I'm back from a stone yard that cuts marble and granite strips to length. Two men sling every strip onto a saw table. The owner wants a conveyor saw that cuts the strips square, with a gantry robot to load it. We build about 12 such machines a year, each for one yard.

**The stone**
- Strips are up to 3,000 mm long, 200 to 700 mm wide, up to 80 mm thick and up to 500 kg.
- Most stand on edge on a rack, its bed 500 mm above the floor, the stone's face 1.8 m in front of the belt's middle. Nothing fits under their lower edges.
- Others lie on pallets 150 mm high, centred 1.4 m in front of the belt's middle.
- They arrive wet and often slurried.

**What it must do**
- Load one strip a minute, one shift a day.
- Cut square within 0.5 mm over 700 mm.
- Grip with twice the force needed, lying and upright.
- Drop nothing if power or air fails. Emergency stops to EN ISO 13850, CE mark. The yard puts up the fence.

**The place**
- The conveyor is 7,000 mm long, its belt top 805 mm above the floor, to suit his roller tables.
- Forklifts use the front, so nothing may stand on the floor there.
- 6 m clear height.
- Wet hall, stone grit everywhere.
- 400 V and 20 kW; air at 6 bar.
- His crane lifts 2 t. The whole machine should stay under 6 t.

**Money and our shop**
- Works cost: 75,000 euros at most.
- We are steel fabricators with a small machine shop, and buy in drives and controls. Our lathe turns up to 1,050 mm long and our mill reaches 1,200 mm. Longer faces go out for grinding, which we pay for by the metre.

---

## What the stone asks of the machine

The worst load is a 500 kg strip held upright. Its middle then hangs 462 mm from the tilt axis: 422 mm to the pad faces plus half of 80 mm. That is 4.9 kN × 0.462 m = 2,270 N·m, and about 2,550 N·m with the gripper's own weight.

With carriage, column and gripper, about 1,175 kg (estimated) hangs from the beam. At full reach it is 3.03 m in front of the posts.

## Keeping the front aisle free

| Choice | Alternative | Why it loses | Taken |
|---|---|---|---|
| Gantry | Legs on both sides | The front legs stand in the forklift aisle | Cantilever beam on two rear posts |
| Saw support | Bridge over the belt | Same aisle | Arm from a rear stand |
| Robot travel | Profile rails | 2.7 m of ground seat on each girder | Flanged wheels on flat bar |
| Saw motor | Standard 11 kW, shaft height 160 | Leaves 40 mm over the belt under a 400 mm disc | Low-profile motor, 110 mm below its shaft |
| Tilt | 160 mm cylinder on 6 bar | 1,800 N·m | 160 mm cylinder on 10 bar |
| Tilt | 200 mm cylinder on 6 bar | 2,810 N·m, too little once the line falls to 5.4 bar | As above |

The cost aim settles the wheels: they need no ground girder, and the gripper's spring float forgives their accuracy.

## A beam that may bend, but not much

The beam is two 200 × 300 × 10 tubes, 700 mm apart, on 200 × 200 × 10 posts. With hanging load and girders the moment is about 46 kN·m, with the strip flat at full reach or upright at the rack. A 3 m strip is gripped 130 mm off its middle, so the worse post takes 26 kN·m. That gives about 60 MPa in the post, a quarter of S235's yield. Fatigue of the welds at its foot and cap, at 480 strips a shift, must still be worked out. Picking up 500 kg at full reach bends the girders by 0.9 mm, and the posts' lean adds 6 mm, ignoring flares and braces. The 30 mm float takes this up.

The beam bolts to each post with six M20, so stand and beam are separate lifts.

## Reaching rack, pallet and belt

Travel is 2,000 mm by toothed belt; lift is 1,300 mm by rack. The upright pads reach 2.0 m in front of the belt's middle. Lying flat, they come down to 108 mm above the floor.

The 120 × 120 × 8 column runs in four guide blocks inside a sleeve. Each block is reached through a window, where a shim pack makes up for the weldment's errors. This saves machining the sleeve.

| Axis | Needs | Has |
|---|---|---|
| Travel | 1,175 kg × 0.5 m/s² + 2% rolling = 820 N | 1,700 N |
| Lift | 835 kg × 9.81 = 8.2 kN | 14 kN, spring brake |
| Tilt | 2,550 N·m | 19.1 kN × 157 mm = 3,000 N·m |
| Belt | 0.3 × 1,062 kg × 9.81 × 0.155 m = 480 N·m, two strips on it | 600 N·m |
| Saw feed | 50 N·m / 0.2 m = 250 N at the rim, plus drag | 3,200 N |
| Saw lift | about 290 N·m | 430 N·m |

The tilt lever is shortest, 157 mm, exactly when the strip is upright. A booster and a 20 l receiver supply the 10 bar. The worse wrist bearing carries 13 kN against a static rating of 23.2 kN. The lift guides see 2,550 N·m / 490 mm = 5.2 kN from the upright strip and 8.2 kN × 0.108 m / 0.49 m = 1.8 kN from the rack's offset, on blocks rated at 49.5 kN.

## Holding wet stone by its face

Nothing fits under a standing strip, so the gripper has no toe. Eight oval pads sit on a 2,470 mm bar. Each seals about 36,100 mm², so at -80 kPa they hold 8 × 2.89 = 23.1 kN. That is 4.7 times the heaviest strip lying flat.

Upright, only friction holds. The factor is 2 at a friction of 0.43 and 1.2 at 0.25 for a strip gripped at its middle; 130 mm off it, a tenth of that is lost. The pads have treads to press through the water film, and touch valves for short strips.

## Cutting through without cutting the belt

The saddle runs on two rails on a 500 × 200 × 10 arm. The 400 mm disc sits directly on the motor shaft, and the motor passes 88 mm above the belt. At the rear stop the disc comes down 15 mm clear of a strip 700 wide and 80 thick. Raised by 24°, it clears the belt by 109 mm.

The disc scores the belt's cover 1 mm deep, so that the cut is complete. The belt slides on a steel bed, and the fence has a 60 mm gap for the disc.

For squareness, rail seats are ground after welding, jack screws level the stand, and two dowels fix the arm once it is set square to the fence.

## Made by welders, with little machining

| Pieces | Material | Process and what it asks |
|---|---|---|
| Frames, posts, girders, base | S235 tube and plate | Sawn, laser cut, welded; flat joints |
| Column | S355 tube | Sawn, welded; pads ground afterwards, since 2.9 m exceeds the mill |
| Saw arm seats | S235 bar | Welded, then ground |
| Drum shafts | S355 | Turned; the 1,195 mm head shaft exceeds the lathe, so it is two spigoted lengths welded between the drum discs |
| Wheels, axles | C45 | Turned |
| Lift shaft, wrist shaft, stems | 42CrMo4 | Turned |
| Racks, lift pinion | C45 | Teeth cut by an outside gear shop, since the lift rack is 1,508 mm long |
| Hood, cabinet, panel | S235 sheet | Laser cut, folded or rolled, welded |

At 12 a year nothing justifies a mould or casting pattern. Gearmotors, cylinders, rails, bearings, pads, pump, chains and electrics are bought. Four drives share two gearbox sizes.

## Cables, hoses and stopping

Seventeen cables enter or leave the cabinet, each through its own gland. The robot's lines climb a post duct, follow a chain beside the girder and a standing chain, then go down inside the column. The saw's cables run through a floor duct, the arm and an arched conduit.

A stop vents the cylinder supplies, so check valves lock both cylinders, and the inverters brake. After 3 s the power is cut and the motor brakes close. The vacuum pump keeps running. If power fails, the gripper valve keeps its position and a 20 l tank holds the vacuum.

## Putting it together and getting at it

1. Anchor the base; fit conveyor, drums and belt.
2. Level the saw stand; fit the arm, square and dowel it; fit saddle and head.
3. Anchor the posts; crane on the beam.
4. Build carriage and column lying down, then lower them between the girders.
5. Fit chains, cylinder and gripper; connect, test stops, proof-load.

The disc is changed behind a bolted hood cover. Screws tension the conveyor belt from outside.

## Check against the brief

| Target | Verdict |
|---|---|
| Strip size, 500 kg | Size met; 500 kg met lying, but upright on slurried stone only once the second row of pads is drawn and proved; 3 m strips are gripped 130 mm off their middle to clear the sensor portal |
| Rack at 1.8 m, pallets | Pallets met; rack open until the owner confirms that its bed ends at the stone's face, since the gripper's hoses and crank can hang lower than the bed: reach 2.0 m, down to 108 mm |
| One strip a minute | To be tested; travel 10 s, lift 19 s and tilt 11 s add up to about 40 s before ramps and gripping |
| Square within 0.5 mm | To be tested |
| Grip factor 2, flat | Met: 4.7 in all, 3.7 at the end pad of a strip gripped 130 mm off its middle |
| Grip factor 2, upright | Missed on slurried stone above about 290 kg on all eight pads, 37 kg per pad on shorter strips, or 260 kg for 3 m strips gripped off their middle; heavier strips must be rinsed and the grip proved as long as one row of pads holds them alone |
| No drop, stops, CE | CE missed until the column has its second brake and the gripper its second row of pads; otherwise laid out for it, with vacuum holding time and the disc's 3 s run-down to be tested |
| 7,000 mm long, belt at 805 mm | Met |
| Aisle free | Met; no foot stands more than 70 mm in front of the conveyor's side |
| 6 m height | Met in use: the raised chain loop reaches about 5.4 m. Upright over the beam, the column's top would reach 5.7 m, so the room for slings at erection is to be tested; only 0.3 m is left, and the slinging must be laid out from the owner's hook height, still to be asked |
| 6 t, 2 t per lift | Met by estimate: about 5 t; base and conveyor together 1.8 t |
| 400 V, 20 kW | Met: of the motors' 17.9 kW, the belt's 1.5 kW rests during a cut and the lift needs only 8.2 / 14 × 3 = 1.8 kW; that leaves 15.2 kW / 0.85 for losses + 0.2 kW for controls = 18.1 kW |
| 6 bar air | Met, with the booster |
| Wet hall, grit | Not shown: gaskets, block wipers and IP66 boxes are drawn, but the cabinet's fan draws in hall air and the racks are open; the fan's filter class must be checked and rack wear tested |
| Lathe and mill limits | Met; the lift rack and the long seats go out |
| 75,000 euros | Not costed; quotes and shop hours must be summed before release; wheels on flat bar, shimmed guides and shared gearboxes serve it |

Weak spots still open:

- If a travel sensor fails, ½ × 1,175 × 0.28² = 46 J lands on one rubber buffer, and the rotor's energy and the motor's push come on top. This needs a test, and first a comparison with the buffer's rated energy; if that is less, a larger buffer or a damper must go in.
- The scored belt is a wearing part. Its life must be measured and agreed with the owner.

## Column and upright strip can still fall

One pinion shaft carries column, gripper and strip, with the only brake behind it, and people go inside the fence to change pads. A second, spring-closed brake must grip the column itself before the gate is freed. Still to be worked out are its holding force, which must exceed the 8.2 kN on the pinion plus all that the second row of pads adds, with its bar, manifold and hoses, the drop before it bites, its seat on the sleeve, and its air and release in the stop circuit.

The gripper needs a second row of eight pads: 16 × 2.89 kN × 0.25 × 0.9 = 10.4 kN, against 2 × 4.9 = 9.8 kN for 500 kg gripped off its middle. That leaves only 6%, so the friction of 0.25 must first be measured on slurried stone. Strips too narrow for both rows keep to the limits in the table. The 200 mm bar and the manifold's eight outlets suit one row only, so bar, manifold and hoses must be laid out anew, and tilt moment, hanging load and vacuum holding time must be worked out again.

The model that follows has neither change yet, and both hold up its release.

design.py (build123d, millimetres) builds the pieces and their assembly, and ends with product, the parts list, where each made piece names the folder of its shop programs. Part 1 of 7:

FILE: design.py
"""Belt cross-cut saw for stone strips, with a cantilever vacuum loading robot."""
import math
from collections import namedtuple
from functools import cache

from build123d import *


SIDES = (-1, 1)
CORNERS = [(a, b) for a in SIDES for b in SIDES]
RIGHT, LEFT, BACK, FRONT, UP, DOWN = (1, 0, 0), (-1, 0, 0), (0, 1, 0), (0, -1, 0), (0, 0, 1), (0, 0, -1)
ABOVE, BELOW = (Align.CENTER, Align.CENTER, Align.MIN), (Align.CENTER, Align.CENTER, Align.MAX)


def at(x, y, z, way=UP, across=None):
    """A place whose Z points along way and whose X points along across."""
    return Plane((x, y, z), across or (BACK if way[0] else RIGHT), way).location


def square(places, pitch, z, way=UP):
    """Four screws on a square round each place."""
    return [p * at(a * pitch / 2, b * pitch / 2, z, way) for p in places for a, b in CORNERS]


# ---- Standard parts
PITCH = {5: 0.8, 6: 1, 8: 1.25, 10: 1.5, 12: 1.75, 14: 2, 16: 2, 20: 2.5, 24: 3}
HEXAGON = {5: (8, 3.5, 4.7), 6: (10, 4, 5.2), 8: (13, 5.3, 6.8), 10: (16, 6.4, 8.4), 12: (18, 7.5, 10.8), 14: (21, 8.8, 12.8),
           16: (24, 10, 14.8), 20: (30, 12.5, 18), 24: (36, 15, 21.5)}  # flats, head, nut
SOCKET = {5: (8.5, 4), 6: (10, 5), 8: (13, 6), 10: (16, 8), 16: (24, 14)}  # head, key
KEYS = {25: (8, 7, 4), 30: (8, 7, 4), 40: (12, 8, 5)}  # DIN 6885 by shaft: width, height, depth in the shaft
G34, G34_PITCH = 26.44, 1.814  # pipe thread G3/4
G38, G38_PITCH = 16.66, 1.337  # pipe thread G3/8
Insert = namedtuple("Insert", "bore ring width short hub flange bolts back foot hole")
UC206, UC208, UC210 = Insert(30, 42, 38, 16, 80, 108, 83, 18, 14, 12), Insert(40, 53, 49, 19, 100, 130, 102, 21, 16, 16), Insert(50, 63, 52, 19, 100, 143, 111, 22, 18, 16)
WASHER, WASHER_T = {12: (24, 13), 14: (28, 15)}, 2.5  # ISO 7089
PILLOW_H, PILLOW_L, PILLOW_FOOT, PILLOW_BOLTS = 43, 165, 17, 121  # UCP206
PEDESTAL_H, PEDESTAL_L, PEDESTAL_W, PEDESTAL_BOLTS, PEDESTAL_TAP = 57, 130, 60, 94, 25  # UCPA210
TAKE_UP_GAP, TAKE_UP_NOSE = 102, 90  # UCT210
RAIL_W, RAIL_H, RAIL_PITCH, RAIL_SEAT = 34, 29, 80, 17  # profile rail, size 35
FACING = 0.5  # ground off pads and flanges once their frame is welded and straightened; the frames are too long for the mill
BLOCK_W, BLOCK_L, BLOCK_H, BLOCK_BOLTS, BLOCK_TAP = 70, 112, 55, 50, 12
PACKER_L, PACKER_T, SHIM_T = BLOCK_L + 2, 20 - FACING, 4
STOP_W, STOP_T, STOP_H, LIFT_STOP_H = 70, 30, 72, 76
BUFFER_D, BUFFER_L, BUFFER_STUD, BUFFER_Z, LIFT_BUFFER_Z = 40, 30, 23, 52, 57
BUFFER_PLATE_Z = (RAIL_H + 3, 68)  # its edges over the rail's seat
SENSOR_D, SENSOR_L, SENSOR_GAP = 18, 50, 4  # they switch at 8
SENSOR_NUT = (SENSOR_D, 24, 4)
Gearbox = namedtuple("Gearbox", "centres bore half foot top nose bolts screw")
WORM_63, WORM_110 = Gearbox(63, 25, 60, 72, 102, 95, 68, 8), Gearbox(110, 40, 77, 128, 168, 170, 116, 10)
Motor = namedtuple("Motor", "d length flange box turn side")
BELT_MOTOR, LIFT_MOTOR = Motor(176, 320, 250, 100, 180, -1), Motor(236, 480, 250, 150, 0, -1)
TRAVEL_MOTOR, FEED_MOTOR = Motor(156, 330, 160, 90, 0, -1), Motor(156, 280, 160, 100, -90, -1)
Ram = namedtuple("Ram", "bore stroke side body bolts screw rod collar reach pin eye fork block block_t thread shoulder shank port throttle")
TILT_RAM = Ram(160, 400, 180, 180, 140, 16, 40, 65, 225, 35, 43, 68, 200, 50, (36, 2), 80, 125, (G34, G34_PITCH), 35)
SAW_RAM = Ram(80, 80, 95, 128, 72, 10, 25, 45, 135, 20, 25, 26, 130, 40, (20, 1.5), 46, 77, (G38, G38_PITCH), 0)  # ISO 15552
RAM_CAP, PORT_DEPTH, LOAD_VALVE_L, RAM_SWITCH = 50, 12, 40, (22, 26, 25)
TRUNNION_GAP, TRUNNION_BUSH, TRUNNION_PIN_STEPS, TRUNNION_PIN_IN = 2, (26, 20, 20), [(30, 10), (19.95, 56)], 35
KEEPER, KEEPER_BOLTS, KEEPER_SLOT, KEEPER_END = (80, 25), 50, (8.4, 6), 14  # an axle holder; its slot's width, depth and distance from the pin's end
BUSH_OVERSIZE = 0.05  # sintered bushes are s7 outside
SHEET, THIN, PLATE, THICK, HEAVY, SLAB = 3, 8, 12, 20, 25, 30
STOP_REACH = PACKER_L / 2 + THIN + BUFFER_L  # from a guide block's middle to the stop block, at the end of the stroke
LEAD_IN = 1
PIN_PLAY = 0.5  # an eye pin's nut draws up on its shoulder, and leaves the fork free
GASKET_W, GASKET_FREE, GASKET_T, GASKET_HOLE = 23, 5, 3.5, 10  # closed-cell foam, squeezed 30% down to its spacers
BUSH_D, TERMINAL_ROW, TERMINAL_DEPTH, SMALL_BOX = 50, (200, 60, 50), 5, (110, 110, 70)
END_TAP, PIVOT_TAP = (10, 20), (16, 35)  # threads in shaft ends: diameter, depth

# ---- Base
BASE_TUBE, BASE_X, BASE_Y, BASE_TOP = (100, 160, 6), (-1640, 2400), (-400, 500), 240
BASE_Z = BASE_TOP - BASE_TUBE[1] / 2
BASE_CROSS_X = (-1580, -880, -180, 830, 1620, 2340)
BASE_ENDS = [(s, x, y) for s, x in zip(SIDES, BASE_X) for y in BASE_Y]
FOOT_TOE, FOOT_SLOPE, FOOT_SLANT = (135, 55), 30, 130
LEG_X, LEG_Y, LEG_TOP = (-1550, 390, 2330), -495, 455
LEG_STEPS = [(24, 79), (19.5, 6), (35, 155), (19.5, 6), (24, 34)]
LEG_ANGLE = (80, 80, 10)
MIDDLE_FOOT_AT = [at(LEG_X[1], y, 0, UP, (s, 0, 0)) for s, y in zip(SIDES, BASE_Y)]
FOOT_JACKS = [p * Pos(s * 78, 92, 0) for p in MIDDLE_FOOT_AT for s in SIDES]

# ---- Conveyor
HALF_W, SIDE_BEAM, SIDE_L, BED_Z = 450, (320, 60, 10), 5200, 795
SIDE_T = SIDE_BEAM[2]
CONVEYOR_L = 7000
NOSE_L = (CONVEYOR_L - SIDE_L) / 2
SIDE_LOW, INNER_W = BED_Z - SIDE_BEAM[0], 2 * (HALF_W - SIDE_T)
CROSS_TUBE, CROSS_COUNT, CROSS_PITCH = (80, 40, 4), 12, 520
BED = (1960, 770)
BELT_W, BELT_T = 750, 10
DRUM_D, DRUM_WALL, DRUM_L, HEAD_X, TAIL_X = 300, 10, 800, -3230, 3160
DRUM_Z = BED_Z - DRUM_D / 2
LAGGING_T, DRUM_CROWN, DRUM_SEAT, WELD_GAP = 10, (1, 150), (264, 40), 0.1
SHELL_D, DRUM_BAR = DRUM_D - 2 * LAGGING_T, (60, 840)
DRUM_DISC_STEPS, DRUM_DISC_BORES = [(DRUM_SEAT[0] - WELD_GAP, SLAB)], [(DRUM_BAR[0] + WELD_GAP, SLAB)]
TAIL_SHAFT_STEPS = [(49.98, 95), DRUM_BAR, (49.98, 95)]
# The head drum's shaft is too long for the lathe: its two lengths are spigoted and welded between the discs, where it hardly bends
SPIGOT, WELD_NECK = (25, 60), (48, 10)
DRIVE_STUB_STEPS, DRIVE_STUB_KEY = [(DRUM_BAR[0], 200), TAIL_SHAFT_STEPS[-1], (39.98, 165)], (388, 80)
HEAD_SHAFT_STEPS = [TAIL_SHAFT_STEPS[0], (DRUM_BAR[0], DRUM_BAR[1] - DRIVE_STUB_STEPS[0][1] - WELD_NECK[1]), WELD_NECK, (SPIGOT[0] - 0.02, SPIGOT[1] - 2)]
ROLLER_D = 60
END_ROLLERS = [(s * x, 768) for s in SIDES for x in (3380, 3465)]  # 4 off the belt where it runs in at the head drum; the belt is tensioned at the tail
RETURN_ROLLERS = [(x, 520) for x in (-2150, -720, 720, 2150)]
SLIDE_X, SLIDE_L, SLIDE_BAR, SLIDE_SPACER, SLIDE_BOLT_Z = 2890, 440, (50, 15), (35, 20), 82
TAKE_UP_Y = HALF_W + SLIDE_SPACER[1] + SLIDE_BAR[1] / 2
TENSION_X, TENSION_ANGLE, TENSION_H, TENSION_ROD_L = 2850, (70, 60, 10), 110, 380
FENCE_BAR, FENCE_Y, FENCE_SHORT, FENCE_LONG = (25, 20), -390.5, (-2620, -1300), (-1240, 2790)
CLIP_X, CLIP_Y = (-2550, -2000, -1450, -450, 850, 2000, 2550), -425
TRAY_X, TRAY_W, TRAY_Z = -1400, 500, 775
TRAY_FOLD = [(-1.5, -115), (-1.5, 0), (-290, 0), (-290, 47)]
PORTAL_X, PORTAL_POST, PORTAL_BEAM, PORTAL_Z = -160, (80, 40, 4), (80, 160, 4), (670, 1040)
TORQUE_X, TORQUE_STUD_D, TORQUE_STUD_L = -2690, 45, 70
TORQUE_BUSH, TORQUE_PAD_T = (30, 22), 6  # two rubber halves on a steel sleeve

FRONT_BEAM_AT = at(-SIDE_L / 2, -HALF_W, BED_Z - SIDE_BEAM[0] / 2, RIGHT, DOWN)
REAR_BEAM_AT = at(SIDE_L / 2, HALF_W, BED_Z - SIDE_BEAM[0] / 2, LEFT, DOWN)
NOSE_AT = [at(a * SIDE_L / 2, b * (HALF_W - SIDE_T / 2) + a * SIDE_T / 2, SIDE_LOW, (0, -a, 0), (a, 0, 0)) for a, b in CORNERS]
DRUM_AT = [at(HEAD_X if a < 0 else TAIL_X, 0, DRUM_Z, (0, b, 0), (a, 0, 0)) for a, b in CORNERS]
HEAD_SHAFT_AT, TAIL_SHAFT_AT = (at(x, -DRUM_BAR[1] / 2 - TAIL_SHAFT_STEPS[0][1], DRUM_Z, BACK, DOWN) for x in (HEAD_X, TAIL_X))
DRIVE_STUB_AT = at(HEAD_X, DRUM_BAR[1] / 2 - DRIVE_STUB_STEPS[0][1], DRUM_Z, BACK, DOWN)
TAKE_UP_AT = [p * Pos(0, 0, TAKE_UP_Y) for p in DRUM_AT]
SLIDE_AT = [at(a * SLIDE_X, b * TAKE_UP_Y, DRUM_Z + c * (TAKE_UP_GAP + SLIDE_BAR[0]) / 2, (a, 0, 0), (0, 0, c)) for a, b in CORNERS for c in SIDES]
SLIDE_SPACER_AT = [at(a * SLIDE_X, b * (HALF_W + SLIDE_SPACER[1] / 2), DRUM_Z + c * SLIDE_BOLT_Z, (a, 0, 0), UP) for a, b in CORNERS for c in SIDES]
SLIDE_BOLTS = [at(a * (SLIDE_X + x), b * (TAKE_UP_Y + SLIDE_BAR[1] / 2), DRUM_Z + c * SLIDE_BOLT_Z, (0, b, 0))
               for a, b in CORNERS for c in SIDES for x in (25, SLIDE_L / 2, SLIDE_L - 25)]
TENSION_AT = [at(a * TENSION_X, b * HALF_W, DRUM_Z + a * b * TENSION_H / 2, (0, 0, -a * b), (-a, 0, 0)) for a, b in CORNERS]
TENSION_BOLTS = [at(a * (TENSION_X - 45), b * (HALF_W + TENSION_ANGLE[2]), DRUM_Z + c * 38, (0, b, 0)) for a, b in CORNERS for c in SIDES]
OUTER_TENSION_NUTS = [at(a * TENSION_X, b * TAKE_UP_Y, DRUM_Z, (a, 0, 0), UP) for a, b in CORNERS]
INNER_TENSION_NUTS = [p * at(0, 0, -TENSION_ANGLE[2], DOWN) for p in OUTER_TENSION_NUTS]
ROLLER_BOLTS = [at(x, s * HALF_W, z, (0, s, 0)) for x, z in END_ROLLERS + RETURN_ROLLERS for s in SIDES]
LEG_CAP_AT = [at(x, 475, SIDE_LOW - PLATE) for x in LEG_X]
LEG_BOLTS = [at(x + s * 90, 415, SIDE_LOW - PLATE, DOWN) for x in LEG_X for s in SIDES]
CLIP_BOLTS = [at(x, CLIP_Y, BED_Z + THIN) for x in CLIP_X]
TRAY_AT = at(TRAY_X, -HALF_W, TRAY_Z, RIGHT)
TRAY_BOLTS = [at(TRAY_X + x, -HALF_W - SHEET, 750, FRONT) for x in (30, TRAY_W / 2, TRAY_W - 30)]
PORTAL_HALF = HALF_W + THIN + PORTAL_POST[1]
PORTAL_POST_AT = [at(PORTAL_X, s * (PORTAL_HALF - PORTAL_POST[1] / 2), PORTAL_Z[0]) for s in SIDES]
PORTAL_BEAM_AT = at(PORTAL_X, PORTAL_HALF, PORTAL_Z[1] + PORTAL_BEAM[1] / 2, FRONT)
PORTAL_FOOT, PORTAL_FOOT_AT = (120, 120), [at(PORTAL_X, s * HALF_W, 725, (0, s, 0)) for s in SIDES]
PORTAL_BOLTS = [p * Pos(a * 50, b * 40, THIN) for p in PORTAL_FOOT_AT for a, b in CORNERS]
PORTAL_BOX, PORTAL_BOX_AT = (75, 110, 45), at(PORTAL_X + PORTAL_BEAM[0] / 2, -455, PORTAL_BEAM_AT.position.Z, RIGHT)
EDGE_TAB, EDGE_TAB_AT = 56, at(PORTAL_X - PORTAL_BEAM[0] / 2, -290, PORTAL_Z[1] + 10)  # on the far side, with its plug in the open
EDGE_SENSOR_AT = [EDGE_TAB_AT * Pos(-EDGE_TAB / 2, 0, -10)]
STOP_STATION, STOP_STATION_AT = (72, 72, 60), [at(x, HALF_W, 700, BACK) for x in (-2450, 1270, 2500)]  # by both drums and the robot
TORQUE_ARM_AT = at(HEAD_X, HALF_W + TORQUE_STUD_L, DRUM_Z, BACK)
TORQUE_BUSH_AT = [at(TORQUE_X, HALF_W + TORQUE_STUD_L + PLATE / 2, DRUM_Z, (0, s, 0)) for s in SIDES]
TORQUE_WASHER_AT = TORQUE_BUSH_AT[1] * Pos(0, 0, PLATE / 2 + TORQUE_PAD_T)
BELT_DRIVE_AT = at(HEAD_X, HALF_W + TORQUE_STUD_L + PLATE + WORM_110.half, DRUM_Z, BACK, DOWN)
BELT_DRIVE_BOLTS = square([TORQUE_ARM_AT], WORM_110.bolts, 0, DOWN)

# ---- Saw stand
SAW_X, STAND_W, STAND_Y, STAND_HEEL, STAND_TOP = -745, 620, (840, 1150), 1400, 1350
STAND_H = STAND_TOP - THICK
STAND_LEAN = math.degrees(math.atan2(STAND_HEEL - STAND_Y[1], STAND_H))
STAND_CAP, FLANGE_T, STAND_SOLE, DOWEL = (710, 340), THICK - FACING, (820, 740), (12, 40)
ARM_TUBE, ARM_Y = (500, 200, 10), (-518, 1150)
ARM_Z = STAND_TOP + 2 * FLANGE_T + ARM_TUBE[1] / 2
ARM_TOP = ARM_Z + ARM_TUBE[1] / 2
SEAT_BAR, SEAT_L, FEED_RAIL_X, FEED_RAIL_Y, FEED_RAIL_L = (70, 30), 1500, 160, -490, 1400
RACK_SEAT_BAR = (40, SEAT_BAR[1])
SEAT_TOP = ARM_TOP + SEAT_BAR[1] - FACING
GUARD_ANGLE = (50, 90, 5)
FEED_RANGE, FEED_BLOCK_Y = (-250, 690), 150
Gear = namedtuple("Gear", "module teeth width rack_teeth mesh hole screws")
FEED_GEAR, LIFT_GEAR = Gear(3, 21, 30, 117, 35, 11, 6), Gear(4, 20, 40, 120, 55, 15, 12)
BACKLASH = 0.25  # set by sliding the drive or its bearings in their bolt holes
FEED_X, FEED_Y = -690, 70
FEED_PINION_STEPS, FEED_PINION_KEY = [(FEED_GEAR.module * (FEED_GEAR.teeth + 2), 30), (35, 88.5), (24.98, 119)], (180, 50)
DOG_ROD_D, DOG_ROD_WALL, DOG_ROD_Y = 22, 2, (-620, 1280)  # a tube, which sags 1
DOG_X, DOG_Z, DOG_Y, DOG, DOG_GAP = SAW_X + 325, 1465, (180, 860), (35, 50), 3
DOG_ROD_HOLE = DOG_ROD_D + 0.5
DOG_BORE = [(DOG_ROD_HOLE, DOG[1])]  # the front dog sets the encoder's zero, the rear one ends the return stroke
PANEL_W, PANEL_H, PANEL_D, PANEL_Z = 500, 295, 132, 1548
PANEL_BACK = ARM_Y[0] - PLATE
PANEL_FOLD = [(-PANEL_D, -146), (-1.5, -146), (-1.5, 146), (-PANEL_D, 146)]
SCREEN, SCREEN_CUT, SCREEN_D, BUTTON_HOLE, CORNER_BAR = (205, 155), (192, 140), 36, 22.3, (20, 30)

ARM_AT = at(SAW_X, ARM_Y[1], ARM_Z, FRONT)
ARM_END_AT = [at(SAW_X, ARM_Y[0], ARM_Z, FRONT), at(SAW_X, ARM_Y[1] + PLATE, ARM_Z, FRONT)]
ARM_OUTLET = [at(SAW_X + FEED_RAIL_X, 1020, ARM_TOP)]
CONDUIT_D, CONDUIT_FLANGE, CONDUIT_BOLTS, CONDUIT_STAND = 54, (70, 6), 56, (100, 60, 4)
STAND_SIDE_AT = [at(SAW_X + s * (STAND_W - THIN) / 2 - THIN / 2, STAND_Y[0], THICK, RIGHT) for s in SIDES]
STAND_CAP_AT = at(SAW_X, sum(STAND_Y) / 2 + 5, STAND_TOP)
ARM_FOOT_AT = STAND_CAP_AT * at(0, 0, 2 * FLANGE_T, DOWN)
ARM_BOLTS, ARM_DOWELS = ([STAND_CAP_AT * Pos(s * 332, s * y, 2 * FLANGE_T) for s in SIDES for y in row] for row in ((-135, 0, 135), (70,)))
STAND_SOLE_AT = at(SAW_X, (STAND_Y[0] + STAND_HEEL) / 2, 0)
STAND_JACKS = [STAND_SOLE_AT * Pos(a * 285, b * 330, 0) for a, b in CORNERS]  # they level the arm to the belt before the sole is grouted
FEED_RAIL_AT = [at(SAW_X + s * FEED_RAIL_X, FEED_RAIL_Y, SEAT_TOP, UP, BACK) for s in SIDES]
FEED_BLOCK_AT = [at(SAW_X + a * FEED_RAIL_X, b * FEED_BLOCK_Y, SEAT_TOP, UP, BACK) for a, b in CORNERS]
FEED_RACK_X = FEED_X - FEED_GEAR.module * (FEED_GEAR.teeth / 2 - 1) - FEED_GEAR.width / 2
FEED_RACK_AT = at(FEED_RACK_X, FEED_Y - (FEED_GEAR.mesh + 0.5) * math.pi * FEED_GEAR.module, SEAT_TOP + FEED_GEAR.width / 2, BACK)
RAIL_SEAT_AT = [at(SAW_X + s * FEED_RAIL_X, ARM_Y[0] - 10, ARM_TOP + SEAT_BAR[1] / 2, BACK, LEFT) for s in SIDES]
RACK_SEAT_AT = FEED_RACK_AT * Pos(0, FEED_GEAR.width, 0)
FEED_STOP_AT = [at(SAW_X - FEED_RAIL_X, end + s * (FEED_BLOCK_Y + STOP_REACH), SEAT_TOP, (0, s, 0), (-s, 0, 0)) for s, end in zip(SIDES, FEED_RANGE)]
ROD_HOLDER_AT = [at(DOG_X, y, DOG_Z, FRONT) for y in (-590, 1060)]
PANEL_CASE_AT = at(SAW_X - PANEL_W / 2 + SHEET, PANEL_BACK, PANEL_Z, RIGHT)
PANEL_FACE_AT = at(SAW_X, PANEL_BACK - PANEL_D - SHEET - GASKET_T, PANEL_Z, FRONT)
PANEL_BOLTS = [at(SAW_X + a * 150, PANEL_BACK - SHEET, ARM_Z + b * 45, FRONT) for a, b in CORNERS]
PANEL_SCREWS = [PANEL_FACE_AT * Pos(a * 220, b * (PANEL_H / 2 - SHEET - CORNER_BAR[0] / 2), SHEET) for a in (-1, 0, 1) for b in SIDES]
SCREEN_AT, SCREEN_TAPS = PANEL_FACE_AT * Pos(-112, 40, SHEET), [at(s * 60, 0, -SCREEN_D, DOWN) for s in SIDES]
BUTTON_AT = [PANEL_FACE_AT * Pos(-200 + 48 * k, y, SHEET) for y, first in ((-85, 0), (-25, 5)) for k in range(first, 8)]
SELECTOR_AT = [PANEL_FACE_AT * Pos(184, -25, SHEET), PANEL_FACE_AT * Pos(50, 55, SHEET)]
STOP_BUTTON_AT = [PANEL_FACE_AT * Pos(135, 80, SHEET)]
PANEL_TERMINAL_AT = at(SAW_X + 60, PANEL_BACK - SHEET - PLATE, 1615, FRONT)
SUPPLY_VALVE = (55, 110, 50)
SUPPLY_VALVE_AT = [at(SAW_X + STAND_W / 2, y, z, RIGHT) for y, z in ((1240, 540), (1150, 320), (1150, 540))]  # water valve, air regulator, dump valve
SAW_BOX, SAW_BOX_AT = (300, 380, 140), at(SAW_X + STAND_W / 2, 1020, 1075, RIGHT)

# ---- Saddle and saw head
SADDLE_HALF, SADDLE_Y = 275, (-220, 230)
ROOF_Z = SEAT_TOP + BLOCK_H + PACKER_T + SHIM_T
DISC_D, DISC_T, DISC_BORE, DISC_X, SPINDLE_Y = 400, 3, 40, -1270, -190
SPINDLE_Z = BED_Z + BELT_T + DISC_D / 2
SAW_SINK = 0.25  # degrees: at the end of the cylinder's stroke the disc scores the belt's cover 1 deep; the rod eye's thread sets this
SAW_MOTOR_X, SAW_MOTOR_L, SAW_MOTOR_H = -1200, 730, 80
INNER_FLANGE_STEPS, OUTER_FLANGE_STEPS = [(140, 13), (70, 12)], [(140, 10), (70, 10)]
INNER_FLANGE_BORES, OUTER_FLANGE_BORES = [(DISC_BORE, 25)], [(DISC_BORE, 10), (25, 10)]
ROCKER_X, ROCKER_Y, ROCKER_Z = (-1230, -510), (-310, 138), SPINDLE_Z + SAW_MOTOR_H
PIVOT_Y, PIVOT_Z, SAW_LIFT = 50, ROCKER_Z + PLATE + PILLOW_H, 24
SAW_RAM_X, SAW_RAM_Y, SAW_RAM_OUT = SAW_X - SADDLE_HALF - PLATE - TRUNNION_GAP - SAW_RAM.block / 2, -147, 79  # the piston ends the lift on its cushion
HOOD_R, HOOD_SKIRT, HOOD_W, HOOD_T, HOOD_STUD_R, HOOD_STUD_D = 235, 100, 95, 5, 214, 16
HOOD_FOLD = [(s * (HOOD_R - SHEET / 2), y) for s in SIDES for y in (HOOD_R - SHEET / 2, -HOOD_SKIRT)[::s]]

SAW_RAM_AT = at(SAW_RAM_X, SAW_RAM_Y, PIVOT_Z + SAW_RAM.reach + SAW_RAM_OUT, DOWN)
SAW_EYE_AT = at(SAW_RAM_X, SAW_RAM_Y, PIVOT_Z, RIGHT)
SADDLE_CHEEK_AT = [at(SAW_X + s * (SADDLE_HALF + PLATE / 2) - PLATE / 2, 0, PIVOT_Z, RIGHT) for s in SIDES]
ROOF_AT = at(SAW_X, sum(SADDLE_Y) / 2, ROOF_Z)
FEED_BLOCK_SCREWS = square(FEED_BLOCK_AT, BLOCK_BOLTS, BLOCK_H + PACKER_T + SHIM_T + PLATE)
FEED_PLATE_AT = at(FEED_X, FEED_Y, ROOF_Z + PLATE)
FEED_PLATE_BOLTS = [FEED_PLATE_AT * Pos(s * 45, y, SLAB) for s in SIDES for y in (-100, 130)]
FEED_DRIVE_AT = FEED_PLATE_AT * at(0, 0, SLAB + WORM_63.half, DOWN, LEFT)
FEED_DRIVE_BOLTS = square([FEED_PLATE_AT], WORM_63.bolts, 0, DOWN)
FEED_PINION_AT = at(FEED_X, FEED_Y, SEAT_TOP + 2, UP, LEFT)
FEED_SENSOR_AT = [at(DOG_X, y, DOG_Z + DOG[0] / 2 + DOG_GAP) for y in (135, 180)]
SADDLE_BOX_AT = at(SAW_X, -140, ROOF_Z + PLATE)
SADDLE_INLET = [at(SAW_X + 210, -55, ROOF_Z + PLATE + CONDUIT_STAND[1])]
CONDUIT_STAND_AT = SADDLE_INLET[0] * at(0, CONDUIT_FLANGE[0] / 2, -CONDUIT_STAND[1] / 2, FRONT)
SENSOR_TAB_AT = at(SAW_X + SADDLE_HALF + PLATE, 110, 1515)
ROCKER_AT = at(ROCKER_X[0], ROCKER_Y[0], ROCKER_Z)
PIVOT_BOLTS = [at(SAW_X + s * (SADDLE_HALF + PLATE), PIVOT_Y, PIVOT_Z, (s, 0, 0)) for s in SIDES]
ROCKER_PILLOW_AT = [at(SAW_X + s * 200, PIVOT_Y, PIVOT_Z, (s, 0, 0), (0, s, 0)) for s in SIDES]
SAW_MOTOR_AT = at(SAW_MOTOR_X, SPINDLE_Y, SPINDLE_Z, LEFT, FRONT)
SAW_MOTOR_BOLTS = [at(x, SPINDLE_Y + s * 78, ROCKER_Z + PLATE) for x in (-1165, -640) for s in SIDES]
HOOD_AT = at(ROCKER_X[0], SPINDLE_Y, SPINDLE_Z, LEFT, FRONT)
HOOD_COVER_AT = HOOD_AT * Pos(0, 0, HOOD_T + HOOD_W)
HOOD_BOLTS = [HOOD_AT * at(s * 70, 165, -PLATE, DOWN) for s in SIDES]
HOOD_SCREWS = [HOOD_COVER_AT * Rot(0, 0, turn) * Pos(HOOD_STUD_R, 0, HOOD_T) for turn in (-15, 55, 125, 195)]
NOZZLE_AT = [HOOD_AT * at(170, 0, 0, DOWN), HOOD_COVER_AT * Pos(170, 0, HOOD_T)]
MANIFOLD, MANIFOLD_AT = (30, 50, 30), at(-900, -240, ROCKER_Z + PLATE)
FLAP_AT = at(ROCKER_X[0] - HOOD_T - HOOD_W / 2, SPINDLE_Y - HOOD_R, SPINDLE_Z - HOOD_SKIRT + 18, FRONT)
FLAP_SCREWS = [FLAP_AT * Pos(s * 30, 0, 2 * HOOD_T) for s in SIDES]

# ---- Robot stand and beam
ROBOT_X, POST_X, POST_Y, POST_TUBE = 1270, 350, 1450, (200, 200, 10)
TIE_TUBE, TIE_Z = (160, 180, 8), (905, 1960)
FLARE_W, FLARE_H = 520, 985
BRACE_TUBE, BRACE_L, BRACE_LEAN = (150, 150, 6), 860, 30
GIRDER_TUBE, GIRDER_Y, GIRDER_LOW = (200, 300, 10), (-2040, 1542), 2480
GIRDER_TOP, GIRDER_Z, GIRDER_GAP = GIRDER_LOW + GIRDER_TUBE[1], GIRDER_LOW + GIRDER_TUBE[1] / 2, 2 * POST_X - GIRDER_TUBE[0]
POST_TOP, CAP_W, CAP_BOLT, GUSSET = GIRDER_LOW - 2 * THICK, 330, 135, (55, 90)
DIAPHRAGM_TUBE, DIAPHRAGM_Y = (100, 250, 6), (-1990, 1200, 1400)
TRACK_BAR, TRACK_X, TRACK_Y = (40, 15), 290, (-1925, 775)
DUCT_TUBE, DUCT_Y, DUCT_Z, DUCT_L = (100, 100, 4), POST_Y - 25, 1100, 600
DUCT_X = ROBOT_X - POST_X - POST_TUBE[0] / 2 - DUCT_TUBE[1]
CHAIN_X, CHAIN_PITCH, CHAIN_W, CHAIN_H = ROBOT_X - 530, 125, 150, 100
CHAIN_FOOT, CHAIN_BOLT_Y, CHAIN_HOLE, CHAIN_RELIEF = 65, 48, 70, 18
BEND_LINKS, LOWER_LINKS, UPPER_LINKS, LIFT_LINKS = 5, 13, 6, 23
LYING_LINKS, STANDING_LINKS = 8, 9  # these never reach the bend
LANDED_LINKS = 2  # these lie in the tray next to the bend
BEND_R = CHAIN_PITCH / 2 / math.sin(math.pi / 2 / BEND_LINKS)
CHAIN_TRAY, CHAIN_TRAY_Y, CHAIN_TRAY_Z = (160, 30, 4), (-1850, 560), 2560
PULLEY_X, PULLEY_Z, IDLER_Y, DRIVE_Y = ROBOT_X - 195, 2885, -2090, 1300
PULLEY_R, PULLEY_TEETH, TRAVEL_BELT = 62.7, 40, (50, 2.5)  # AT10
EAR_X = (ROBOT_X - 335, ROBOT_X - 85)
IDLER_SHAFT_STEPS, IDLER_KEY = [(30, 244)], (137, 50)  # bright bar h9
DRIVE_SHAFT_STEPS, DRIVE_KEYS = [(24.98, 120), (30, 257)], ((60, 50), (270, 50))
CABINET_W, CABINET_H, CABINET_D, CABINET_Z, CHASSIS_GAP, CHASSIS_T, CABINET_LUG = 660, 900, 270, 1435, 12, 5, 25
CABINET_FOLD = [(-328.5, CABINET_D), (-328.5, 1.5), (328.5, 1.5), (328.5, CABINET_D)]
RAIN_HOOD_FOLD = [(-50, SHEET / 2), (-20, SHEET / 2), (-20, 30), (50, 30)]  # over the door's joint
DOOR_H, DOOR_RIB, DOOR_RIBS, HINGE, HINGE_PIN_L = CABINET_H + 2 * SHEET, (20, 20, 2), (570, 800), (16, 80, 8), 18

POST_AT = [at(ROBOT_X + s * POST_X, POST_Y, HEAVY) for s in SIDES]
CAP_AT = [at(ROBOT_X + s * POST_X, POST_Y, POST_TOP) for s in SIDES]
CAP_BOLTS = [p * at(s * CAP_BOLT, k * CAP_BOLT, 0, DOWN) for p in CAP_AT for s in SIDES for k in (-1, 0, 1)]
IDLER_BEARING_AT = [at(x - s * UC206.back, IDLER_Y, PULLEY_Z, (-s, 0, 0), (0, -s, 0)) for s, x in zip(SIDES, EAR_X)]
DRIVE_BEARING_AT = [at(EAR_X[1] - UC206.back, DRIVE_Y, PULLEY_Z, LEFT, FRONT)]
IDLER_SHAFT_AT = at(PULLEY_X - IDLER_KEY[0], IDLER_Y, PULLEY_Z, RIGHT)
DRIVE_SHAFT_AT = at(PULLEY_X - DRIVE_KEYS[1][0], DRIVE_Y, PULLEY_Z, RIGHT)
PULLEY_AT = [at(PULLEY_X, y, PULLEY_Z, RIGHT) for y in (DRIVE_Y, IDLER_Y)]
TRAVEL_DRIVE_AT = at(EAR_X[0] - PLATE - WORM_63.half, DRIVE_Y, PULLEY_Z, RIGHT)
SHELF_AT = at(ROBOT_X, 1860, HEAVY)
TANK_AT, PUMP_AT, TANK_BOLTS, PUMP_BOLTS = SHELF_AT * Pos(-50, -140, PLATE), SHELF_AT * Pos(0, 135, PLATE), 190, 220
BOOSTER, BOOSTER_AT = (100, 210, 110), SHELF_AT * Pos(160, -140, PLATE)
RECEIVER, RECEIVER_AT, DUMP_VALVE_AT = (250, 480), SHELF_AT * Pos(0, 410, PLATE), SHELF_AT * Pos(-205, -140, PLATE)
FLOOR_DUCT, FLOOR_DUCT_L = (150, 50, 4), 600
FLOOR_DUCT_AT = at(450, POST_Y + 170 + FLOOR_DUCT[0] / 2, FLOOR_DUCT[1] / 2, LEFT)
CHAIN_TRAY_AT = at(CHAIN_X, CHAIN_TRAY_Y[1], CHAIN_TRAY_Z, FRONT)
CABINET_AT = at(ROBOT_X, POST_Y + POST_TUBE[1] / 2, CABINET_Z - CABINET_H / 2)
CHASSIS_AT = CABINET_AT * at(0, SHEET + CHASSIS_GAP, CABINET_H / 2, BACK, LEFT)
DOOR_AT = CABINET_AT * at(0, CABINET_D + SHEET + GASKET_T, CABINET_H / 2, BACK, LEFT)
CHASSIS_SCREWS = [CHASSIS_AT * Pos(a * 285, b * 390, CHASSIS_T) for a, b in CORNERS]
CABINET_BOLTS = [CABINET_AT * at(a * 295, THIN, CABINET_H / 2 + b * (CABINET_H / 2 + SHEET + CABINET_LUG), BACK, (-b, 0, 0)) for a, b in CORNERS]
DOOR_SCREWS = [DOOR_AT * Pos(SHEET + (CORNER_BAR[0] - CABINET_W) / 2, k * 350, SHEET) for k in (-1, 0, 1)]  # it opens only with a tool
HINGE_AT = [DOOR_AT * at(CABINET_W / 2 + 11, s * 320, SHEET / 2, BACK) for s in SIDES]
VENT_CUT, VENT_BOLTS, VENT_AT = 223, 238, [DOOR_AT * Pos(-120, -245, SHEET), DOOR_AT * Pos(100, 245, SHEET)]
ISOLATOR_AT = [CABINET_AT * at(CABINET_W / 2, 150, 230, RIGHT)]  # on the side, so that no mains hangs on the door
GLANDS = {"Gland": (32, 21.5, 36), "Gland M25": (25, 16.5, 30), "Gland M20": (20, 10.5, 24)}  # thread, bore, flats
# Each cable that leaves the cabinet has a gland of its own; power and signals lie in two rows
POWER_LINES = {"lift": 14, "travel": 12, "saw": 16, "feed": 10, "belt": 10, "pump": 10, "mains": 21}
SIGNAL_LINES = {"robot control": 12, "lift encoder": 7, "travel encoder": 7, "saw control": 14, "panel": 14, "data": 7, "feed encoder": 7, "belt encoder": 7, "dump valve": 7, "gate": 10}
LINES = POWER_LINES | SIGNAL_LINES
GLAND_AT = {name: CABINET_AT * at(pitch * k - 200, y, -SHEET, DOWN) for row, y, pitch in ((POWER_LINES, 200, 65), (SIGNAL_LINES, 110, 48)) for k, name in enumerate(row)}
# Earth points, each on bare metal with a screw of its own
LUG_T = 2
EARTH_AT = {
    "door": DOOR_AT * at(225, -330, -CORNER_BAR[1], DOWN),
    "inside": CABINET_AT * Pos(-260, 130, CORNER_BAR[1]),
    "outside": CABINET_AT * at(-290, 190, -SHEET - CORNER_BAR[1], DOWN, LEFT),
    "post": POST_AT[0] * at(-40, POST_TUBE[1] / 2, 1030, BACK, DOWN),
    "stand": at(SAW_X + STAND_W / 2, 950, 700, RIGHT, UP),
    "conveyor": at(-450, HALF_W, 690, BACK),
}
# Switchgear on the chassis plate: width, height, depth, and places
SWITCHGEAR = {
    "Spindle inverter": ((140, 260, 170), [(-195, 250)]),
    "Lift inverter": ((108, 150, 150), [(-55, 305)]),
    "Axis inverter": ((72, 150, 140), [(50, 305), (135, 305), (220, 305)]),
    "Brake resistor": ((150, 60, 40), [(-30, 140)]),
    "Controller": ((200, 100, 75), [(175, 130)]),
    "Power supply": ((60, 125, 115), [(250, -35)]),
    "Safety relay": ((45, 100, 115), [(185, -35)]),
    "Contactor": ((55, 90, 100), [(-170, -35), (-240, -35)]),
    "Branch breakers": ((270, 90, 75), [(10, -35)]),
    "Breaker bank": ((270, 90, 75), [(-110, -185)]),
    "Terminal row": (TERMINAL_ROW, [(160, -185)]),
    "Signal terminals": ((520, 60, 50), [(0, -310)]),
}

# ---- Carriage
COLUMN_Y, TRAVEL_RANGE, LIFT_RANGE = -280, (-1300, 700), (-700, 600)  # strokes of 2,000 and 1,300
AXIS = Pos(ROBOT_X, COLUMN_Y, 0)
SLEEVE_TUBE, SLEEVE_Z = (300, 300, 10), (2280, 3195)
CHEEK_X, CHEEK_Z, WEB_Z = 228, 2385, (2400, 2780)
WHEEL_Y, WHEEL_X, WHEEL_D, CAM_ROLLER_D = 265, 256, 130, 72
WHEEL_Z, CAM_ROLLER_Z = GIRDER_TOP + TRACK_BAR[1] + WHEEL_D / 2, GIRDER_LOW - TRACK_BAR[1] - CAM_ROLLER_D / 2 - 1.5  # the lower rollers only stop it lifting
CAM_SLOT = 10
WHEEL_STEPS, WHEEL_BORES = [(150, 12.5), (WHEEL_D, 43.5)], [(51.98, 15), (46, 26), (51.98, 15)]  # N7 seats for sealed 6205 bearings
AXLE_STEPS = [(20, 33), (16.4, 5), (32, 16), (24.99, 55.5)]  # g6 seat; the end washer clamps both inner rings on their spacer
WHEEL_SPACER_STEPS, WHEEL_SPACER_BORES = [(32, WHEEL_BORES[1][1])], [(25.5, WHEEL_BORES[1][1])]
COLUMN_TUBE, COLUMN_TOP = (120, 120, 8), 4200  # its top end
COLUMN_HALF = COLUMN_TUBE[0] / 2
LIFT_BLOCK_Z, LIFT_RAIL_Z, LIFT_RAIL_L, RAIL_PAD = (2575, 3065), 1915, 1910, (50, 12)
RACK_PAD, RACK_STRIP = (30, 6), (32, 20)
GUIDE_WINDOW, GUIDE_COVER, COVER_BOLTS = 150, 170, 136
DECK_TOP = SLEEVE_Z[1] + PLATE
RACK_BACK = COLUMN_HALF + RACK_PAD[1] - FACING
LIFT_X, LIFT_Z = RACK_BACK + LIFT_GEAR.width + LIFT_GEAR.module * (LIFT_GEAR.teeth / 2 - 1), DECK_TOP + WORM_110.foot
LIFT_DRIVE_Y, LIFT_PLATE_Y, GEARBOX_FEET = -280, (-90, 285), (170, 100)
LIFT_SHAFT_STEPS, LIFT_SHAFT_Y, LIFT_KEYS = [(39.95, 300), (45, 40), (39.95, 300)], -360, ((80, 80), (370, 50))
LIFT_PINION_STEPS = [(LIFT_GEAR.module * (LIFT_GEAR.teeth + 2), LIFT_GEAR.width), (60, 20)]
LIFT_PINION_BORE = [(UC208.bore, LIFT_GEAR.width + 20)]
CHAIN_ARM, CHAIN_ARM_L, CHAIN_ARM_Z = (160, 30, 6), 460, 3185
CLAMP, CLAMP_T, CLAMP_BOLTS = (90, 230), 22, (66, 200)

SLEEVE_AT = AXIS * Pos(0, 0, SLEEVE_Z[0])
CHEEK_AT = [AXIS * at(s * (CHEEK_X + PLATE / 2) - PLATE / 2, 0, CHEEK_Z, RIGHT) for s in SIDES]
DECK_AT = AXIS * Pos(0, 0, SLEEVE_Z[1])
WHEEL_AT = [AXIS * at(a * WHEEL_X, b * WHEEL_Y, WHEEL_Z, (a, 0, 0)) for a, b in CORNERS]
CAM_ROLLER_AT = [AXIS * at(a * (CHEEK_X + PLATE), b * WHEEL_Y, CAM_ROLLER_Z, (a, 0, 0)) for a, b in CORNERS]
AXLE_NUTS, CAM_ROLLER_NUTS = ([AXIS * at(a * CHEEK_X, b * WHEEL_Y, z, (-a, 0, 0)) for a, b in CORNERS] for z in (WHEEL_Z, CAM_ROLLER_Z))
RAIL_FACES = [AXIS * at(0, 0, 0, way, UP) * Pos(0, 0, COLUMN_HALF + RAIL_PAD[1] - FACING) for way in (BACK, LEFT)]
LIFT_RAIL_AT = [p * Pos(LIFT_RAIL_Z, 0, 0) for p in RAIL_FACES]
RAIL_PAD_AT = [p * at(0, 0, FACING - RAIL_PAD[1] / 2, RIGHT) for p in LIFT_RAIL_AT]
LIFT_BLOCK_AT = [p * Pos(z, 0, 0) for p in RAIL_FACES for z in LIFT_BLOCK_Z]
GUIDE_COVER_AT = [p * Pos(0, 0, BLOCK_H + PACKER_T + SHIM_T) for p in LIFT_BLOCK_AT]
GUIDE_COVER_BOLTS = square(GUIDE_COVER_AT, COVER_BOLTS, PLATE)
LIFT_BLOCK_SCREWS = square(GUIDE_COVER_AT, BLOCK_BOLTS, PLATE)
GREASE_PLUGS = [SLEEVE_AT * at(SLEEVE_TUBE[0] / 2, s * 100, 65, RIGHT) for s in SIDES]  # the rack is greased through their holes
LIFT_STOP_AT = [AXIS * at(0, COLUMN_HALF, z - end + s * STOP_REACH, (0, 0, s), (s, 0, 0)) for s, z, end in zip(SIDES, LIFT_BLOCK_Z, LIFT_RANGE[::-1])]
LIFT_SENSOR_AT = [AXIS * at(0, COLUMN_HALF + LIFT_STOP_H + SENSOR_GAP, z + s * (STOP_REACH + STOP_T / 2), BACK) for s, z in zip(SIDES, LIFT_BLOCK_Z)]
LIFT_RACK_AT = AXIS * Pos(RACK_BACK + LIFT_GEAR.width / 2, 0, LIFT_Z - (LIFT_GEAR.mesh + 0.5) * math.pi * LIFT_GEAR.module)
RACK_PAD_AT = AXIS * at(COLUMN_HALF + RACK_PAD[1] / 2, 0, LIFT_RACK_AT.position.Z, UP, FRONT)
RACK_STRIP_AT = AXIS * Pos(COLUMN_HALF + RACK_STRIP[0] / 2, (LIFT_GEAR.width + RACK_STRIP[1]) / 2, LIFT_RACK_AT.position.Z)
LIFT_DRIVE_AT = AXIS * at(LIFT_X, LIFT_DRIVE_Y, LIFT_Z, FRONT)
LIFT_DRIVE_BOLTS = [DECK_AT * at(LIFT_X + a * GEARBOX_FEET[0] / 2, LIFT_DRIVE_Y + b * GEARBOX_FEET[1] / 2, 0, DOWN) for a, b in CORNERS]
LIFT_BEARING_AT = [AXIS * at(LIFT_X, y - UC208.back, LIFT_Z, FRONT) for y in LIFT_PLATE_Y]
LIFT_BEARING_BOLTS = square(LIFT_BEARING_AT, UC208.bolts, UC208.foot + WASHER_T - UC208.back)
PUSH_SCREW_L, PUSH_SCREW_TIP = 100, LIFT_BEARING_AT[1] * at(UC208.flange / 2, 0, 10 - UC208.back, RIGHT)  # it sets the backlash
PUSH_LUG_AT = PUSH_SCREW_TIP * Pos(0, 0, 65)
LIFT_SHAFT_AT = AXIS * at(LIFT_X, LIFT_SHAFT_Y, LIFT_Z, BACK)
LIFT_PINION_AT = AXIS * at(LIFT_X, -LIFT_GEAR.width / 2, LIFT_Z, BACK)
CLAMP_AT = at(PULLEY_X, COLUMN_Y, PULLEY_Z + PULLEY_R)
CLAMP_SCREWS = [CLAMP_AT * Pos(a * CLAMP_BOLTS[0] / 2, b * CLAMP_BOLTS[1] / 2, TRAVEL_BELT[1] + PLATE) for a, b in CORNERS]
STRIKER_X, STRIKER_Z = -370, (2810, 2880)
TRAVEL_STOP_AT = [AXIS * at(STRIKER_X, end + s * (THICK / 2 + BUFFER_L), GIRDER_TOP, (0, s, 0), (-s, 0, 0)) for s, end in zip(SIDES, TRAVEL_RANGE)]
TRAVEL_SENSOR_AT = [AXIS * Pos(STRIKER_X, s * (THICK / 2 + BUFFER_L + STOP_T), GIRDER_TOP + STOP_H + SENSOR_GAP) for s in SIDES]  # they trip 30 before the buffers
SWITCH_ARM_AT = AXIS * Pos(-CHEEK_X - PLATE, 0, STRIKER_Z[1])
CHAIN_ARM_AT = AXIS * at(-SLEEVE_TUBE[0] / 2, 0, CHAIN_ARM_Z, LEFT)
LIFT_CHAIN_AT = at(CHAIN_X, COLUMN_Y, CHAIN_ARM_Z)
TOW_AT = at(CHAIN_X, COLUMN_Y - CHAIN_ARM[0] / 2 - THIN, CHAIN_TRAY_Z + CHAIN_TRAY[2] + CHAIN_H / 2 + 2 * BEND_R, FRONT, UP)
BEND_AT = TOW_AT * Pos(-BEND_R, 0, CHAIN_FOOT + UPPER_LINKS * CHAIN_PITCH)
BEAM_CHAIN_AT = BEND_AT * Pos(-BEND_R, 0, -CHAIN_FOOT - LOWER_LINKS * CHAIN_PITCH)
BEND_LINK_AT = [*[BEND_AT * Pos(-BEND_R, 0, k * CHAIN_PITCH) for k in range(-LANDED_LINKS, 0)],
                *[BEND_AT * Rot(0, 180 * k / BEND_LINKS, 0) * Pos(-BEND_R, 0, 0) * Rot(0, 90 / BEND_LINKS, 0) for k in range(BEND_LINKS)]]
CARRIAGE_BOX_AT = AXIS * at(-380, 0, CHAIN_ARM_Z - CHAIN_ARM[2], DOWN, BACK)
COLUMN_CHAIN_AT = AXIS * Pos(0, 0, COLUMN_TOP + THIN)
BIGHT_R = (ROBOT_X - CHAIN_X) / 2
BIGHT_Z = (CHAIN_ARM_Z + COLUMN_CHAIN_AT.position.Z + LIFT_LINKS * CHAIN_PITCH - math.pi * BIGHT_R) / 2 + CHAIN_FOOT
CHAIN_SCREWS = [p * Pos(0, s * CHAIN_BOLT_Y, THIN) for p in (LIFT_CHAIN_AT, BEAM_CHAIN_AT, COLUMN_CHAIN_AT, TOW_AT) for s in SIDES]

# ---- Wrist and gripper
WRIST_Z, WRIST_PILLOW_X, TILT_RANGE = 1230, 105, 90
WRIST = AXIS * Pos(0, 0, WRIST_Z)
COLUMN_FOOT, COLUMN_LOW = (300, 165), WRIST_Z + PEDESTAL_H + THICK
YOKE_CHANNEL, YOKE_L, YOKE_DROP, YOKE_HALF, YOKE_RIB = (200, 45, 8), 680, 90, 155, (120, 80, 8)
YOKE_UNDER = WRIST_Z - YOKE_DROP - YOKE_CHANNEL[2]
WRIST_SHAFT_STEPS = [(49.96, 372)]
CRANK_Y, CRANK_Z, TILT_RAM_OUT = 323, -95, 1  # the crank turns the pads upright
CRANK_NOSE = YOKE_RIB[0] / 2 - YOKE_RIB[2]  # it ends over the rib's front wall
TILT_BUSH, TILT_PIN_STEPS = (34, 30, 20), [(29.95, 64)]
BAR_TUBE, BAR_L, BAR_Z = (200, 50, 4), 2470, 895
BAR_TOP, BAR_LOW = BAR_Z + BAR_TUBE[1] / 2, BAR_Z - BAR_TUBE[1] / 2
PAD_COUNT, PAD_PITCH, PAD, PAD_LIP, VALVE_X = 8, 312, (280, 180, 47), 10, 635
PAD_BOSS, PAD_BOLTS, PAD_GRIP, PAD_SEAL = (40, 15), 140, 21, (16, 10.7, 1.5)
VACUUM_BLOCK, PAD_HOSE_D, PAD_HOSE_BORE = (60, 100, 45), 12, 9
STEM_X, STEM_Y, FLOAT = 305, 58, 30
STEM_FOOT, STEM_PILOT, STEM_GUIDE, STEM_BUSH, BUSH_FLANGE = (50, 43), (28, 16), (50, 82), (38, 30, 30), (46, 4)
TOUCH_FLAG, TOUCH_X, TOUCH_Y, TOUCH_TRIP = (20, 180), 230, 76, 12  # it trips with 18 of the float left
STEM_STEPS = [(24, 20), (19.5, 6), (STEM_PILOT[0] - 0.03, 14), (35, 67), (29.8, 120), (13, 4), (16, 22)]
SPRING_D, SPRING_WIRE, SPRING_COILS, SPRING_FREE, SPRING_L = 48, 5, 8, 131, 97  # 1,170 N of preload in all, twice the friction of the upright gripper
FOOT_TOP = BAR_TOP + PLATE + STEM_FOOT[1]
GUIDE_Z = FOOT_TOP + SPRING_L + BUSH_FLANGE[1]

GUIDE_TOP, RIB_HALF = GUIDE_Z + STEM_GUIDE[1], STEM_X - STEM_GUIDE[0] / 2 - PLATE

COLUMN_AT, COLUMN_FOOT_AT = AXIS * Pos(0, 0, COLUMN_LOW), WRIST * Pos(0, 0, PEDESTAL_H)
WRIST_PILLOW_AT = [WRIST * at(s * WRIST_PILLOW_X, 0, 0, (s, 0, 0), (0, -s, 0)) for s in SIDES]
WRIST_INSERT_AT = [WRIST * at(s * WRIST_PILLOW_X, 0, 0, (-s, 0, 0), (0, 0, -s)) for s in SIDES]
PEDESTAL_TAPS = [at(s * PEDESTAL_BOLTS / 2, -PEDESTAL_H, 0, FRONT) for s in SIDES]
PEDESTAL_SCREWS = [p * tap * Pos(0, 0, THICK) for p in WRIST_PILLOW_AT for tap in PEDESTAL_TAPS]
YOKE_EAR_AT = [WRIST * at(s * YOKE_HALF, 0, 0, (s, 0, 0), (0, s, 0)) for s in SIDES]
WRIST_KEEPER_FACE = [YOKE_EAR_AT[0] * at(0, 0, THICK, UP, FRONT)]
TILT_RAM_AT = WRIST * at(0, CRANK_Y, CRANK_Z + TILT_RAM.reach + TILT_RAM_OUT, DOWN)
TILT_EYE_AT, TILT_TRUNNION_Z = WRIST * at(0, CRANK_Y, CRANK_Z, RIGHT), TILT_RAM_AT.position.Z - TILT_RAM.block_t / 2
RAM_ROOT = (COLUMN_LOW - TILT_TRUNNION_Z, 80)
RAM_ARM_AT = [AXIS * at(s * (TILT_RAM.block / 2 + TRUNNION_GAP) - HEAVY * (s < 0), CRANK_Y, TILT_TRUNNION_Z, RIGHT) for s in SIDES]
TILT_KEEPER_FACES = [AXIS * at(s * (TILT_RAM.block / 2 + TRUNNION_GAP + HEAVY), CRANK_Y, TILT_TRUNNION_Z, (s, 0, 0), UP) for s in SIDES]
YOKE_AT = WRIST * at(YOKE_L / 2, 0, -YOKE_DROP, LEFT)
STEM_AT = [AXIS * Pos(a * STEM_X, b * STEM_Y, 0) for a, b in CORNERS]
TOUCH_SENSOR_AT = [AXIS * at(TOUCH_X, TOUCH_Y + TOUCH_FLAG[0] / 2 + SENSOR_GAP, BAR_TOP + TOUCH_FLAG[1] + TOUCH_TRIP, BACK)]
BAR_AT, BAR_PLUG = AXIS * at(-BAR_L / 2, 0, BAR_Z, RIGHT), [AXIS * at(0, -BAR_TUBE[0] / 2, BAR_Z, FRONT)]
PAD_AT = [AXIS * at((k - (PAD_COUNT - 1) / 2) * PAD_PITCH, 0, BAR_LOW - PAD_BOSS[1], DOWN) for k in range(PAD_COUNT)]
PAD_SEATS, PAD_PORT = [Pos(s * PAD_BOLTS / 2, 0, PAD_GRIP) for s in SIDES], at(0, -120, -2, DOWN)
VACUUM_BLOCK_AT = AXIS * Pos(VALVE_X, 0, BAR_TOP)
VACUUM_OUTLETS = [at(-VACUUM_BLOCK[0] / 2 - 14, y, z, LEFT) for y in (-33, -11, 11, 33) for z in (12, 32)]
VACUUM_VALVE_AT = [VACUUM_BLOCK_AT * Pos(0, 0, VACUUM_BLOCK[2])]
WRIST_BOX, WRIST_BOX_AT = (165, 125, 75), AXIS * at(0, -COLUMN_HALF, 1402, FRONT)
AIR_VALVE = (85, 130, 32)
AIR_VALVE_AT = [AXIS * at(0, -COLUMN_HALF, 1575, FRONT), at(SAW_X + 60, SADDLE_Y[0] - PLATE, 1333, FRONT, UP)]
SADDLE_TIE_AT = at(SAW_X, SADDLE_Y[0], 1285, FRONT)
HOSE_HOLE = [AXIS * at(COLUMN_HALF, 0, z, RIGHT) for z in (1580, 1650)]


# ---- Screw patterns that several pieces share
def rail_screws(places, length):
    count = int((length - 40) // RAIL_PITCH) + 1
    return [p * Pos(length / 2 + (k - (count - 1) / 2) * RAIL_PITCH, 0, RAIL_SEAT) for p in places for k in range(count)]


def rack_length(gear):
    return gear.rack_teeth * math.pi * gear.module


def rack_screws(place, gear):
    pitch = (rack_length(gear) - 100) / (gear.screws - 1)
    return [place * at(gear.hole - gear.width / 2, -gear.width / 2, 50 + k * pitch, FRONT) for k in range(gear.screws)]


def pillow_bolts(places):
    return [p * at(s * PILLOW_BOLTS / 2, PILLOW_FOOT + WASHER_T - PILLOW_H, 0, BACK) for p in places for s in SIDES]


def behind(heads, grip):
    """Where the nuts of through bolts sit."""
    return [p * at(0, 0, -grip, DOWN) for p in heads]


def under(heads):
    return [p * Pos(0, 0, -WASHER_T) for p in heads]


def insert_grubs(places, unit):
    return [p * at(0, unit.bore / 2 + 6, unit.width - unit.short - 5, BACK) for p in places]


def stop_blocks(faces):
    return [p * at(0, 0, STOP_T / 2, BACK) for p in faces]


def buffer_plates(blocks):
    """At the outer ends of the two guide blocks on the first rail."""
    return [p * at(s * PACKER_L / 2, 0, 0, (s, 0, 0), (0, s, 0)) for s, p in zip(SIDES, blocks)]
